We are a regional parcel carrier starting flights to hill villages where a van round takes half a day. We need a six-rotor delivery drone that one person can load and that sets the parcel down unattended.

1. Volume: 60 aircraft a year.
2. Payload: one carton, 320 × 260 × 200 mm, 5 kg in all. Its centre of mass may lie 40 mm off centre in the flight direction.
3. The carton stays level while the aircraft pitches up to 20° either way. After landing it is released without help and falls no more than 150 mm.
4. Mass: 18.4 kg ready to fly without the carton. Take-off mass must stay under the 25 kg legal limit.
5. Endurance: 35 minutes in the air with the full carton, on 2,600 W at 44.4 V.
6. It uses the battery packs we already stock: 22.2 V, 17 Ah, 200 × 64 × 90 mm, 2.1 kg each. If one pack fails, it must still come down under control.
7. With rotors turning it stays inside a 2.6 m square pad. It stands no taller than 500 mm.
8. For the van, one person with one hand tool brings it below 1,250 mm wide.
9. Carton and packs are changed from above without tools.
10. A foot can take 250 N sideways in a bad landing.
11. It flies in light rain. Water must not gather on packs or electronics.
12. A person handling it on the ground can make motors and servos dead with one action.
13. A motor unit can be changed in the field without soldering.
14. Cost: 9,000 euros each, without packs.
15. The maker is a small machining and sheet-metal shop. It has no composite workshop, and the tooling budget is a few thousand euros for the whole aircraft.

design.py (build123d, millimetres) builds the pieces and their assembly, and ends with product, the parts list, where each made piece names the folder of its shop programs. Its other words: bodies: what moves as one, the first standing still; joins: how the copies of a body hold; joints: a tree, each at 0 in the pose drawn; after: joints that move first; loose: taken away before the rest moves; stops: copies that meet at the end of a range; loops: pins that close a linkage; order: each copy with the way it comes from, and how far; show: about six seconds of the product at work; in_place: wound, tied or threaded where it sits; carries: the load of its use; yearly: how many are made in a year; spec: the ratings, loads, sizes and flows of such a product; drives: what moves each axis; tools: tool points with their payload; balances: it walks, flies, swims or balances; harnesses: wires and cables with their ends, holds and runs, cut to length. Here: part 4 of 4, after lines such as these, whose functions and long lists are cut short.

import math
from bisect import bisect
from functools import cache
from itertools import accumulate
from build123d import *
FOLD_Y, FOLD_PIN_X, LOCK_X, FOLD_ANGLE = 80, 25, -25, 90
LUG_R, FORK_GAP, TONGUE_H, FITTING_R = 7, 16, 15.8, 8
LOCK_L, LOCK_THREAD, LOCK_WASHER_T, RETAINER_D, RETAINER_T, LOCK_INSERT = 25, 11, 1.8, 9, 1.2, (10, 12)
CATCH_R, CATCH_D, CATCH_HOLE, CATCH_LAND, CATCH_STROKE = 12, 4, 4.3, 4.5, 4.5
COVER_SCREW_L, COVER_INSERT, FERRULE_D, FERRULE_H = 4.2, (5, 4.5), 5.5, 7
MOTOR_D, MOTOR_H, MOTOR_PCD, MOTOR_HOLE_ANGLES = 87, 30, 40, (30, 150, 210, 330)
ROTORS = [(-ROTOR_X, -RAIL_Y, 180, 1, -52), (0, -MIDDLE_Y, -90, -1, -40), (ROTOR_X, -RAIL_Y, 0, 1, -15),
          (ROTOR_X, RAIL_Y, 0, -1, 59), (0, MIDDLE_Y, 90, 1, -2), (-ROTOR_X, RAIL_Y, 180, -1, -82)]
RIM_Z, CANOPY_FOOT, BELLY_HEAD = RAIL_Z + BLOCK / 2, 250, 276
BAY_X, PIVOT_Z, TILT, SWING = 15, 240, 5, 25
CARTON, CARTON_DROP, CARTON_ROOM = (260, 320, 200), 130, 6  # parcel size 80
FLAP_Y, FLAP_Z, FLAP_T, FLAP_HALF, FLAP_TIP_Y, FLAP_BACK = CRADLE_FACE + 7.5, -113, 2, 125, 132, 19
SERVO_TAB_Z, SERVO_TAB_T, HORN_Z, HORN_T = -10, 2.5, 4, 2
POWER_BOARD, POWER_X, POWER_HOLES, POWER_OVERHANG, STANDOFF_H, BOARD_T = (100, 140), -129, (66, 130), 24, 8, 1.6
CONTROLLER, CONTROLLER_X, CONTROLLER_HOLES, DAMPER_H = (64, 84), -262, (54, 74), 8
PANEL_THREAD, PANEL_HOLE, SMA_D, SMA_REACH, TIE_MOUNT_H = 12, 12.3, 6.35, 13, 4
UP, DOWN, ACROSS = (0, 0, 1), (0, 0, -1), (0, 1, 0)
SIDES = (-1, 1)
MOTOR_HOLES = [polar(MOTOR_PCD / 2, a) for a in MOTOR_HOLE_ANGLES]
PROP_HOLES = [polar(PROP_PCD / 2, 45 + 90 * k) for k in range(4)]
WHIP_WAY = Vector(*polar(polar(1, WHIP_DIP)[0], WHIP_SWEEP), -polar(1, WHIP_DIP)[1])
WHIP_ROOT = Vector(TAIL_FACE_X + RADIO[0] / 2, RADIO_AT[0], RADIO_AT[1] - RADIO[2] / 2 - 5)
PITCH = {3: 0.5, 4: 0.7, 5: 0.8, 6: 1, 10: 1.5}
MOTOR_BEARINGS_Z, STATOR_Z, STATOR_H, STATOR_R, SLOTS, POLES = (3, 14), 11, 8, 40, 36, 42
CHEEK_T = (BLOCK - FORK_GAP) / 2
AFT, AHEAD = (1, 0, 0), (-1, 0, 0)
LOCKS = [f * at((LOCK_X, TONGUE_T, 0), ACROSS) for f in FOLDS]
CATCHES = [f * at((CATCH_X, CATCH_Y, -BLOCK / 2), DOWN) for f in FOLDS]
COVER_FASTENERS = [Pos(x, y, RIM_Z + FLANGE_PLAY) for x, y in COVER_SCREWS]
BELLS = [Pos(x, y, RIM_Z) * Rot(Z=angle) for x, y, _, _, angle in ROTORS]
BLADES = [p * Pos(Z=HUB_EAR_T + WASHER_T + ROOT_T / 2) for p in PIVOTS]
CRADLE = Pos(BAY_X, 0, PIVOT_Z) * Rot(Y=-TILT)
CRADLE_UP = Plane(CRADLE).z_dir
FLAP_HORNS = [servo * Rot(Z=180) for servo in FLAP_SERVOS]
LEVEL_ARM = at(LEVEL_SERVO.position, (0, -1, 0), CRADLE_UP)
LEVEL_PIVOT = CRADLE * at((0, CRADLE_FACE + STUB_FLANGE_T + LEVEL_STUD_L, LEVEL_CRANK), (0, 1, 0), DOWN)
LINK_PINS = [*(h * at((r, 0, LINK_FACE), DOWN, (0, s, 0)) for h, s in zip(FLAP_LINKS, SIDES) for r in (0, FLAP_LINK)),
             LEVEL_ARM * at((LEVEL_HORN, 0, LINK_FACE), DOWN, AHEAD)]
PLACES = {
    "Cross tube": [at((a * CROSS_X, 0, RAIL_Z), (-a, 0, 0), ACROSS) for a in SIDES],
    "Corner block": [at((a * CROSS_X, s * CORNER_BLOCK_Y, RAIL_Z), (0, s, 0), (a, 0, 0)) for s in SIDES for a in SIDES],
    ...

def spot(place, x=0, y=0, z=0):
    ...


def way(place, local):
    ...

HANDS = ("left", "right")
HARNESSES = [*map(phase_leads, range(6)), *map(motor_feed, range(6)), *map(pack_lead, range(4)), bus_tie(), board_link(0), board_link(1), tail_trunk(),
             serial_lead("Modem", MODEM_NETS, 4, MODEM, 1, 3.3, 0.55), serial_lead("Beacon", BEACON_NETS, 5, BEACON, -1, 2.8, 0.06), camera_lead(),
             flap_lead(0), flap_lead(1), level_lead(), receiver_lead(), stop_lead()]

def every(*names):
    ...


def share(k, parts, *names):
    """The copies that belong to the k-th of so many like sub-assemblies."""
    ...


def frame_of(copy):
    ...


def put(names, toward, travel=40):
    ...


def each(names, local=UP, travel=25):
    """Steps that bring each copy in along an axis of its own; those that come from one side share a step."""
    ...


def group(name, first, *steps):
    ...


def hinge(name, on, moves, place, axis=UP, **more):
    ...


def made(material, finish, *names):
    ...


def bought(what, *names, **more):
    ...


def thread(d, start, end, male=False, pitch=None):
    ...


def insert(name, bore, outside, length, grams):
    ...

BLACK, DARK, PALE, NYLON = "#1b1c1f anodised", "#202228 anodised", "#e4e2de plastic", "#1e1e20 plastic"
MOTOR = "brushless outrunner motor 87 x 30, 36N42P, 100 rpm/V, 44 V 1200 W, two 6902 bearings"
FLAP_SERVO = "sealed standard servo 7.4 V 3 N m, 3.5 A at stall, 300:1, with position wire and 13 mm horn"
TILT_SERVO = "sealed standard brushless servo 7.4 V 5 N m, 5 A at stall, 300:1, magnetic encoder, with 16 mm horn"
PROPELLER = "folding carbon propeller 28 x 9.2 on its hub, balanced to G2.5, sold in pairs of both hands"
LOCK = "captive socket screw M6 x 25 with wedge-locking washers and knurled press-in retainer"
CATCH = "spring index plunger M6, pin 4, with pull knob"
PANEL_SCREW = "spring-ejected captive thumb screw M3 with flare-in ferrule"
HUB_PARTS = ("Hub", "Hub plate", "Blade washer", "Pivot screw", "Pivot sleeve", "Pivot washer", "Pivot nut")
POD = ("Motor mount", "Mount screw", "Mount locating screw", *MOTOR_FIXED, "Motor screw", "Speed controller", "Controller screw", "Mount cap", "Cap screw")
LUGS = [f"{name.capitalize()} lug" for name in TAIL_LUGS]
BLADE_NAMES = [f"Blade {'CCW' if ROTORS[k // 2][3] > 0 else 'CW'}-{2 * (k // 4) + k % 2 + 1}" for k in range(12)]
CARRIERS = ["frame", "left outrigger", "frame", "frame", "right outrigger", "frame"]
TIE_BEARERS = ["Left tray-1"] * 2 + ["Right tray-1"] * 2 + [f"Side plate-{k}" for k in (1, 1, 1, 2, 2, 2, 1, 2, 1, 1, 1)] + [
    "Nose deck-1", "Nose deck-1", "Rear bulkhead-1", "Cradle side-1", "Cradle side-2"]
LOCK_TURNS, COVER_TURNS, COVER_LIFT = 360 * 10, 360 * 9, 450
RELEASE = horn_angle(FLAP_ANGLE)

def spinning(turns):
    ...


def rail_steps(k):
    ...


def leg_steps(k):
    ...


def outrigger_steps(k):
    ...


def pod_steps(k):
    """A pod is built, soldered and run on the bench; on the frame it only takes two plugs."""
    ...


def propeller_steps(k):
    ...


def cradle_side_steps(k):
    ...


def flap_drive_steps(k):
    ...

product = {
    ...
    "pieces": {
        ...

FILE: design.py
        **made("aluminium 5052-H32", DARK, "Side plate", "Front bulkhead", "Rear bulkhead", "Left tray", "Right tray", "Nose deck", "Cradle side",
               "Cradle band", "Flap", "Flap link", "Level link", "Left rib", "Right rib"),
        **made("alloy steel 42CrMo4", "zinc steel", "Fold pin"),
        **made("stainless steel 303", "stainless steel", "Flap pin", "Link pin", "Level stud"),
        **made("phosphor bronze", "bronze", "Fold bush"),
        **made("ASA", PALE, "Hood", "Top cover", "Belly", "Tail"),
        **made("PA12", NYLON, "Wire bush", "Mount cap", "Pack stop", "Fold liner", "Feed anchor", "Sensor shelf", "Camera bracket", "Hinge block",
               "Servo bracket", *LUGS),
        **made("foam", "black foam", "Pack mat"),
        **made("FR4", "green", "Power board", "Flight controller"),
        **bought(MOTOR, "Motor base", grams=50, finish=BLACK, material="aluminium", threads=[thread(4, (*p, 0), (*p, 7)) for p in MOTOR_HOLES]),
        **bought(MOTOR, "Motor stator", grams=70, finish="steel", material="steel"),
        **bought(MOTOR, "Motor winding", grams=45, finish="copper", material="copper"),
        **bought(MOTOR, "Motor bearing", grams=15, finish="steel", material="steel"),
        **bought(MOTOR, "Motor bell", grams=40, finish=BLACK, material="aluminium",
                 threads=[thread(3, (*p, MOTOR_H), (*p, MOTOR_H - 7.5)) for p in PROP_HOLES]),
        **bought(MOTOR, "Motor magnets", grams=45, finish="blackened steel", material="steel"),
        **bought(PROPELLER, "Blade CCW", "Blade CW", grams=42, material="carbon fibre composite", finish="#141417 plastic"),
        **bought(PROPELLER, "Hub", grams=33, material="aluminium", finish=BLACK),
        **bought(PROPELLER, "Hub plate", grams=11, material="aluminium", finish=BLACK),
        **bought(PROPELLER, "Blade washer", grams=0.15, material="PA6", finish="white plastic"),
        **bought(PROPELLER, "Pivot sleeve", grams=1.5, material="stainless steel 420", finish="stainless steel"),
        **bought(PROPELLER, "Pivot screw", grams=2.4, material="steel", finish="blackened steel", threads=[thread(4, (0, 0, 0), (0, 0, -22), True)]),
        **bought(PROPELLER, "Pivot washer", grams=1.2, material="steel", finish="zinc steel"),
        **bought(PROPELLER, "Pivot nut", grams=1, material="steel", finish="zinc steel", threads=[thread(4, (0, 0, 0), (0, 0, 5))]),
        **bought("potted brushless speed controller 12S 50 V 40 A, freewheeling, 3.3 V pulse input, with XT60 and JST GH sockets", "Speed controller",
                 grams=35, finish="black plastic"),
        **bought("lithium polymer pack 6S 22.2 V 17 Ah with protection, 100 A fuse, thermistor and anti-spark XT90 lead", "Battery pack", grams=2100,
                 finish="#30343c plastic"),
        **bought("hook-and-loop pack strap 20 x 600", "Strap", grams=10, material="fabric", finish="black fabric"),
        **bought(FLAP_SERVO, "Flap servo", grams=66, finish=BLACK),
        **bought(FLAP_SERVO, "Flap horn", grams=4, finish=BLACK, material="aluminium"),
        **bought(TILT_SERVO, "Level servo", grams=76, finish=BLACK),
        **bought(TILT_SERVO, "Level horn", grams=4, finish=BLACK, material="aluminium"),
        **bought("LTE modem with video encoder and built-in aerials, 5 V 4 W", "Modem", grams=55, finish="aluminium"),
        **bought("remote identification beacon 5 V 0.3 W", "Beacon", grams=12, finish="white plastic"),
        **bought("sealed USB camera 5 V 1 W", "Camera", grams=22, finish="black plastic"),
        **bought("GNSS receiver with compass 5 V 0.5 W", "Satellite receiver", grams=32, finish="black plastic"),
        **bought("laser range sensor 5 V 0.6 W", "Range sensor", grams=18, finish="black plastic"),
        **bought("920 MHz telemetry radio 5 V 1 W with swivel SMA socket", "Radio", grams=25, finish="black plastic",
                 threads=[thread(SMA_D, WHIP_ROOT + WHIP_WAY * SMA_REACH, WHIP_ROOT + WHIP_WAY * 6, True, 0.7)]),
        **bought("920 MHz whip aerial with SMA plug", "Whip aerial", grams=12, finish="black plastic",
                 threads=[thread(SMA_D, (0, 0, SMA_REACH - 5), (0, 0, SMA_REACH), pitch=0.7)]),
        **bought("2.4 GHz control receiver with forked aerials, 4 to 8.4 V 0.3 W", "Receiver", grams=28, finish="#c9c7c2 plastic",
                 threads=[thread(PANEL_THREAD, (0, 0, 0), (0, 0, 10), True, 0.75)]),
        **bought("sealed latching push switch M12, two poles, 24 V 1 A, with LED ring and JST GH socket", "Stop switch", grams=8, finish=BLACK,
                 threads=[thread(PANEL_THREAD, (0, 0, 0), (0, 0, 12), True, 0.75)]),
        **bought("panel nut M12 x 0.75", "Panel nut", grams=1.5, finish="steel", threads=[thread(PANEL_THREAD, (0, 0, 0), (0, 0, 3), pitch=0.75)]),
        **bought("anti-vibration mount 8 x 8, M3 stud and M3 socket", "Damper", grams=1.5, finish="black rubber",
                 threads=[thread(3, (0, 0, 0), (0, 0, -6), True), thread(3, (0, 0, DAMPER_H), (0, 0, DAMPER_H - 5.5))]),
        **bought("rubber grommet 14 x 11 for 1 mm sheet", "Grommet", grams=0.5, material="rubber", finish="black rubber"),
        **bought("rubber grommet 14 x 11 for 1.5 mm sheet", "Side grommet", grams=0.5, material="rubber", finish="black rubber"),
        **bought("slit rubber strain-relief grommet 13 x 7", "Rail grommet", grams=0.6, material="rubber", finish="black rubber"),
        **bought(LOCK, "Lock screw", grams=7, material="steel", finish="blackened steel",
                 threads=[thread(6, (0, 0, LOCK_THREAD - LOCK_L), (0, 0, -LOCK_L), True)]),
        **bought(LOCK, "Lock washer", grams=0.7, material="steel", finish="zinc steel"),
        **bought(LOCK, "Lock retainer", grams=4, material="stainless steel 303", finish="stainless steel"),
        **bought(CATCH, "Catch body", grams=4, material="stainless steel 303", finish="stainless steel",
                 threads=[thread(6, (0, 0, 0), (0, 0, 0.5 - CHEEK_T), True)]),
        **bought(CATCH, "Catch pin", grams=4, material="stainless steel 303", finish="black plastic"),
        **bought(PANEL_SCREW, "Cover screw", grams=2.5, material="stainless steel 303", finish=BLACK,
                 threads=[thread(3, (0, 0, 0), (0, 0, -COVER_SCREW_L), True)]),
        **bought(PANEL_SCREW, "Cover ferrule", grams=1, material="aluminium", finish="aluminium"),
        **insert("Lock insert", 6, *LOCK_INSERT, grams=4),
        **insert("Cover insert", 3, *COVER_INSERT, grams=0.4),
        **bought("tapered locating pin 6 x 9 with M3 x 5 stud and hexagon socket", "Cover peg", grams=2, material="stainless steel 303",
                 finish="stainless steel", threads=[thread(3, (0, 0, 0), (0, 0, -5), True)]),
        **bought("EPDM twin-lip edge seal for 1 mm sheet, 760 long", "Front seal", grams=30, material="rubber EPDM", finish="black rubber"),
        **bought("EPDM twin-lip edge seal for 1 mm sheet, 790 long", "Rear seal", grams=31, material="rubber EPDM", finish="black rubber"),
        **bought("EPDM washer 12 x 17 x 1", "Switch gasket", grams=0.1, material="rubber EPDM", finish="black rubber"),
        **bought("rubber ball ferrule for 12 mm tube", "Foot", grams=11, material="rubber", finish="#8e9296 rubber"),
        **bought("self-adhesive cable tie mount 12 x 12", "Tie mount", grams=0.4, material="PA6", finish="black plastic"),
        **bought("size-80 carton", "Carton", grams=300, material="card", finish="#b9b4ae paint", prop=True),
        **bought("large plain washer ISO 7093 M4, 4.3 x 12 x 1", "Stub washer", grams=0.8, material="steel", finish="zinc steel"),
        **bought("BEARING 688", "Pivot bearing"),
        **bought("ISO7380 M3x8", "Side screw", "Housing screw", "Cap screw", "Rib screw", "Socket locating screw"),
        **bought("ISO7380 M3x6", "Bulkhead screw", "Power board screw", "Damper screw", "Stub screw"),
        **bought("ISO7380 M3x5", "Controller screw", "Rail locating screw", "Block locating screw", "Leg locating screw", "Deck screw"),
        **bought("ISO7380 M3x4", "Mount locating screw"),
        **bought("ISO7380 M3x10", "Flange screw", "Level servo screw", "Horn stop screw"),
        **bought("ISO7380 M3x12", "Stud screw"),
        **bought("ISO7380 M4x10", "Motor screw", "Stub end screw"),
        **bought("ISO4762 M3x20", "Hub screw"),
        **bought("ISO4762 M4x12", "Tee screw", "Mount screw"),
        **bought("ISO4762 M3x25", "Leg bolt"),
        **bought("ISO4762 M5x16", "Leg screw"),
        **bought("TAPPING 2.9x9.5", "Stop screw", "Camera screw", "Shelf screw", "Lug screw", "Cradle screw", "Flap servo screw"),
        **bought("ISO10511 M3", "Flange nut", "Level servo nut", "Damper nut", "Horn stop nut", "Leg nut"),
        **bought("DIN6799 5", "Fold clip"),
        **bought("DIN6799 3.2", "Flap clip", "Link clip"),
        **bought("CLINCH M3", "Clinch nut", "Deck nut"),
        **bought("STANDOFF M3x8", "Standoff"),
        **bought("RIVET 3x2.5", "Side rivet", "Band rivet", "Rib rivet"),
        **bought("RIVET 3x2", "End rivet"),
    },
    "bodies": {
        "frame": every("Cross tube"),
        **{f"{hand} outrigger": share(k, 2, "Fold socket", "Fold bush", "Outrigger", "Lock retainer", "Feed anchor", "Socket locating screw")
           + share(1 + 3 * k, 6, *POD) for k, hand in enumerate(HANDS)},
        **{f"{hand} lock": share(k, 2, "Lock screw", "Lock washer") for k, hand in enumerate(HANDS)},
        **{f"rotor {k + 1}": share(k, 6, "Motor bell", "Motor magnets", "Hub screw", *HUB_PARTS) for k in range(6)},
        **{f"blade {k + 1}": [name] for k, name in enumerate(BLADE_NAMES)},
        "cradle": every("Cradle side", "Cradle band", "Band rivet", "Horn stop screw", "Horn stop nut", "Stub shaft", "Drive stub", "Stub screw",
                        "Stub washer", "Stub end screw", "Hinge block", "Servo bracket", "Cradle screw",
                        "Flap servo", "Flap servo screw", "Flap pin", "Flap clip", "Level stud", "Stud screw") + ["Link clip-6", *every("Tie mount")[-2:]],
        "level horn": ["Level horn-1"],
        "level link": ["Level link-1", "Link pin-5", "Link clip-5"],
        **{f"{hand} flap": share(k, 2, "Flap") for k, hand in enumerate(HANDS)},
        **{f"{hand} horn": share(k, 2, "Flap horn") for k, hand in enumerate(HANDS)},
        **{f"{hand} link": share(k, 2, "Flap link", "Link pin") + share(k, 3, "Link clip") for k, hand in enumerate(HANDS)},
        **{f"{hand} catch": share(k, 2, "Catch pin") for k, hand in enumerate(HANDS)},
        **{f"cover screw {k + 1}": [name] for k, name in enumerate(every("Cover screw"))},
        "cover": every("Top cover", "Cover ferrule"),
        "carton": ["Carton-1"],
    },
    # Every screw in a metal thread that has no lock nut or locking washer goes in with thread locker, and the pivot bearings with retaining compound.
    "joins": [
        *([block, f"Cross tube-{k % 2 + 1}", "glue"] for k, block in enumerate(every("Corner block"))),
        *([tee, f"Cross tube-{1 + (frame_of(tee).position.X > 0)}", "glue"] for tee in every("Tee")),
        *([tee, f"Rail-{k + 1}", "clamp"] for k in (0, 1) for tee in share(k, 2, "Tee")),
        *([block, "Cross tube-1", "glue"] for block in every("Nose block")),
        *([half, f"Rail-{k + 1}", "clamp"] for k in (0, 1) for half in share(k, 2, "Leg clamp", "Leg cap")),
        *([mount, tube, "clamp"] for mount, tube in zip(every("Motor mount"), ("Rail-1", "Outrigger-1", "Rail-1", "Rail-2", "Outrigger-2", "Rail-2"))),
        *([*pair, "glue"] for a, b in (("Junction", "Rail"), ("Fold socket", "Outrigger"), ("Foot", "Leg"), ("Wire bush", "Junction"), ("Fold liner", "Junction"))
          for pair in zip(every(a), every(b))),
        *([*pair, "press"] for pair in zip(every("Fold bush", "Lock retainer", "Pivot bearing"), every("Fold socket", "Fold socket", "Bearing housing"))),
        *([ferrule, "Top cover-1", "crimp"] for ferrule in every("Cover ferrule")),
        # Nuts and standoffs clinch themselves into the sheet, and the straps close by hook and loop
        *([c, f"Side plate-{k + 1}", "press"] for k in (0, 1) for c in share(k, 2, "Clinch nut")),
        *([c, "Front bulkhead-1", "press"] for c in every("Deck nut")),
        *([c, tray, how] for k, tray in enumerate(("Left tray-1", "Right tray-1")) for name, how in (("Standoff", "press"), ("Pack mat", "glue"), ("Strap", "tie"))
          for c in share(k, 2, name)),
        *([strap, pack, "tie"] for k in (0, 1) for strap in share(k, 2, "Strap") for pack in share(k, 2, "Battery pack")),
        *([lug, "Tail-1", "glue"] for lug in every(*LUGS)),
        ["Front seal-1", "Front bulkhead-1", "glue"], ["Rear seal-1", "Rear bulkhead-1", "glue"],
        # Tie mounts and the light avionics stand on adhesive foam tape
        *([*pair, "glue"] for pair in zip(every("Tie mount"), TIE_BEARERS)),
        ["Modem-1", "Nose deck-1", "glue"], ["Beacon-1", "Nose deck-1", "glue"], ["Camera-1", "Camera bracket-1", "glue"],
        ["Satellite receiver-1", "Sensor shelf-1", "glue"], ["Range sensor-1", "Sensor shelf-2", "glue"], ["Radio-1", "Rear bulkhead-1", "glue"],
    ],
    "joints": [
        *(hinge(f"{hand} catch", "frame", f"{hand} catch", CATCHES[k], type="slide", range=[0, CATCH_STROKE]) for k, hand in enumerate(HANDS)),
        *(hinge(f"{hand} fold", "frame", f"{hand} outrigger", PLACES["Fold bush"][k] * Pos(Z=TONGUE_H / 2), DOWN, range=[0, FOLD_ANGLE],
                holds_by=share(k, 2, "Catch pin", "Fold socket"),
                after={f"{hand} lock": LOCK_TURNS, f"{hand} catch": CATCH_STROKE,
                       **{f"rotor {n + 1}": ROTORS[n][3] * (ROTORS[n][2] - ROTORS[n][4]) % 180 for n in range(3 * k, 3 * k + 3)}})
          for k, hand in enumerate(HANDS)),
        # Off their threads, the lock screws stay in their retainers and the cover screws in their ferrules
        *(hinge(f"{hand} lock", "frame", f"{hand} lock", LOCKS[k], type="screw", pitch=PITCH[6], range=[0, LOCK_TURNS], comes_out=True)
          for k, hand in enumerate(HANDS)),
        *(hinge(f"rotor {k + 1}", CARRIERS[k], f"rotor {k + 1}", BELLS[k] * Pos(Z=STATOR_Z), (0, 0, ROTORS[k][3])) for k in range(6)),
        *(hinge(f"blade {k + 1}", f"rotor {k // 2 + 1}", f"blade {k + 1}", BLADES[k], range=[-90, 90], holds_by=[f"Blade washer-{2 * k + 2}", name])
          for k, name in enumerate(BLADE_NAMES)),
        hinge("level", "frame", "cradle", CRADLE, (0, 1, 0), range=[TILT - SWING, TILT + SWING]),
        hinge("level horn", "frame", "level horn", LEVEL_ARM, DOWN),
        hinge("level link", "level horn", "level link", LINK_PINS[4] * Pos(Z=HORN_T)),
        *(joint for k, hand in enumerate(HANDS) for joint in (
            hinge(f"{hand} release", "cradle", f"{hand} horn", FLAP_HORNS[k], (0, 0, -SIDES[k]), range=[0, RELEASE]),
            hinge(f"{hand} link", f"{hand} horn", f"{hand} link", LINK_PINS[2 * k] * Pos(Z=HORN_T)),
            hinge(f"{hand} flap", "cradle", f"{hand} flap", CRADLE * Pos(0, SIDES[k] * FLAP_Y, FLAP_Z), (SIDES[k], 0, 0)))),
        hinge("cover", "frame", "cover", Pos(Z=RIM_Z), type="slide", range=[0, COVER_LIFT], loose=True,
              after={f"cover screw {k + 1}": COVER_TURNS for k in range(4)}),
        *(hinge(f"cover screw {k + 1}", "frame", f"cover screw {k + 1}", place, type="screw", pitch=PITCH[3], range=[0, COVER_TURNS], comes_out=True)
          for k, place in enumerate(COVER_FASTENERS)),
        # The carton lies loose on the flaps. Loading needs only the cover off, and the drop only the flaps open
        {**hinge("drop", "cradle", "carton", CRADLE), "type": "slide", "range": [CARTON_DROP - PIVOT_Z, 420], "loose": True,
         "after": {"cover": COVER_LIFT, "level": TILT, "left release": RELEASE, "right release": RELEASE}},
    ],
    "stops": [
        *({"joint": f"{hand} fold", "at": angle, "between": share(k, 2, "Fold socket", "Junction")} for k, hand in enumerate(HANDS) for angle in (0, FOLD_ANGLE)),
        *({"joint": f"blade {k + 1}", "at": angle, "between": [name, f"Hub-{k // 2 + 1}"]} for k, name in enumerate(BLADE_NAMES) for angle in (-90, 90)),
        *({"joint": f"{hand} release", "at": 0, "between": share(k, 2, "Flap horn", "Horn stop screw")} for k, hand in enumerate(HANDS)),
    ],

    "loops": [
        {"between": ["level link", "cradle"], "at": spot(LEVEL_PIVOT), "axis": [0, 1, 0]},
        *({"between": [f"{hand} link", f"{hand} flap"], "at": spot(LINK_PINS[2 * k + 1]), "axis": way(CRADLE, AFT)} for k, hand in enumerate(HANDS)),
    ],
    "drives": [
        *({"joint": f"rotor {k + 1}", "by": share(k, 6, "Motor base", "Motor bell"), "rated": 1.8, "peak": 3, "speed": 21600} for k in range(6)),
        # At the cradle: the servo's 3 and 5 N m, and its speed, through the 16 and 24 mm cranks
        {"joint": "level", "by": ["Level servo-1", "Level horn-1"], "rated": 4.5, "peak": 7.5, "speed": 40},
        *({"joint": f"{hand} release", "by": share(k, 2, "Flap servo", "Flap horn"), "rated": 2, "peak": 3, "speed": 120} for k, hand in enumerate(HANDS)),
    ],
    "tools": [{"on": "Cradle side-1", "at": spot(CRADLE, 0, 0, CARTON[2] / 2 - CARTON_DROP), "payload_kg": 5}],
    "balances": True,
    "carries": [{"on": every("Flap"), "newtons": 50}],
    "harnesses": HARNESSES,
    "order": [
        *(group(f"{hand} side", share(k, 2, "Side plate"), *each(share(k, 2, "Clinch nut", "Side grommet", "Corner block")), *each(share(k, 2, "Side screw")))
          for k, hand in enumerate(HANDS)),
        {"put": ["@left side"]}, put(every("Cross tube"), ACROSS, 200), *(put([block], ACROSS, 460) for block in every("Nose block")),
        put(["@right side"], ACROSS, 200), *each(every("Block locating screw")),
        *rail_steps(0), *rail_steps(1),
        group("front bulkhead", ["Front bulkhead-1"], put(every("Deck nut"), AFT)),
        put(["@front bulkhead"], AHEAD), put(["Rear bulkhead-1"], AFT), *each(every("Bulkhead screw")),
        *(step for k in range(4) for step in leg_steps(k)),
        *(group(f"{hand} tray", [f"{hand.capitalize()} tray-1"], put(share(k, 2, "Standoff"), DOWN), put(share(k, 2, "Pack mat", "Pack stop"), UP),
                put(share(k, 2, "Stop screw"), DOWN)) for k, hand in enumerate(HANDS)),
        put(["@left tray"], DOWN, 120), put(["@right tray"], DOWN, 120), *each(every("Side rivet", "End rivet")),
        put(["Receiver-1"], DOWN), put(["Panel nut-1"], UP, 20),
        group("nose deck", ["Nose deck-1"], put(every("Left rib", "Right rib"), DOWN), put(every("Rib rivet"), UP),
              put(every("Damper") + ["Grommet-5"], UP), put(every("Damper nut"), DOWN),
              put(["Flight controller-1", "Modem-1", "Beacon-1"], UP), put(every("Damper screw"), UP), put(["Camera bracket-1"], DOWN),
              put(every("Camera screw"), UP), *each(["Camera-1"])),
        put(["@nose deck"], AHEAD), *each(every("Rib screw", "Deck screw")), *each(every("Grommet")[:4]), *each(every("Tie mount")[:-2], UP, 10),
        put(every("Front seal", "Rear seal"), UP), *outrigger_steps(0), *outrigger_steps(1),
        *(step for k in range(6) for step in pod_steps(k)), put(every("Mount locating screw", "Mount screw"), UP),
        {"put": every("Power board"), "path": [[0, 0, 9], [POWER_OVERHANG, 0, 0], [0, 0, 120]]}, put(every("Power board screw"), UP),
        put(every("Sensor shelf") + ["Radio-1"], AFT), put(every("Shelf screw"), AHEAD, 12), put(["Satellite receiver-1"], UP), put(["Range sensor-1"], DOWN),
        put(every("Mount cap"), DOWN), put(every("Cap screw"), DOWN),
        group("tail", ["Tail-1"], put(every(*LUGS), AHEAD)),
        {"put": ["@tail"], "path": [[50, 0, 0], [0, 0, 28], [100, 0, 0]]}, put(every("Lug screw"), AHEAD), *each(["Whip aerial-1"], UP, 60),
        cradle_side_steps(0), cradle_side_steps(1),
        group("cradle", ["@left cradle side"], *each(["Cradle band-1"], DOWN), put(["@right cradle side"], way(CRADLE, AFT)),
              *each(["Cradle band-2"], DOWN), *each(every("Band rivet")),
              *flap_drive_steps(0), *flap_drive_steps(1), *each(["Level link-1"]), *each(["Link clip-6"], AHEAD)),
        put(["@cradle"], UP, 360),
        *(step for k, hand in enumerate(HANDS) for step in (
            group(f"{hand} bearing", share(k, 2, "Bearing housing"), *each(share(k, 2, "Pivot bearing"))), put([f"@{hand} bearing"], (0, SIDES[k], 0)))),
        *each(every("Housing screw")), *each(every("Stub washer")), *each(every("Stub end screw")),
        put(["Level servo-1", "Level horn-1"], (0, 1, 0)), *each(every("Level servo screw")),
        {"put": every("Level servo nut"), "path": [[0, -22, 0], [0, 0, 120]]}, *each(["Link pin-5"], DOWN, 10), *each(["Link clip-5"], AHEAD),
        group("hood", ["Hood-1"], *each(["Switch gasket-1"]), *each(["Stop switch-1"], DOWN), *each(["Switch gasket-2"], DOWN), *each(["Panel nut-2"])),
        put(["Belly-1"], DOWN, 90), put(["@hood"], UP, 90), put(every("Flange screw"), DOWN), put(every("Flange nut"), UP),
        *(step for k in range(6) for step in propeller_steps(k)),
        put(every("Battery pack"), UP, 120), {"put": every("Strap"), "in_place": "threaded"},
        group("cover", ["Top cover-1"], *(put(share(k, 4, "Cover ferrule", "Cover screw"), UP) for k in range(4))),
        put(["Carton-1"], CRADLE_UP, 340), put(["@cover"], UP, 200),
    ],
    "show": [
        {"move": {**spinning(2), "level": TILT + SWING}, "seconds": 1.5, "steady": True},
        {"move": {**spinning(4), "level": TILT - SWING}, "seconds": 1.5, "steady": True},
        {"move": {**spinning(5), "level": TILT}, "seconds": 0.8, "steady": True},
        {"move": {**spinning(6), "left release": RELEASE, "right release": RELEASE}, "seconds": 1.3, "steady": True},
        {"move": {**spinning(6.5), "drop": CARTON_DROP - PIVOT_Z}, "seconds": 0.9},
    ],
    "spec": {"grams": 18400, "size": [None, None, 440], "volts": 44.4, "watts": 2600, "run_hours": 0.58},
}
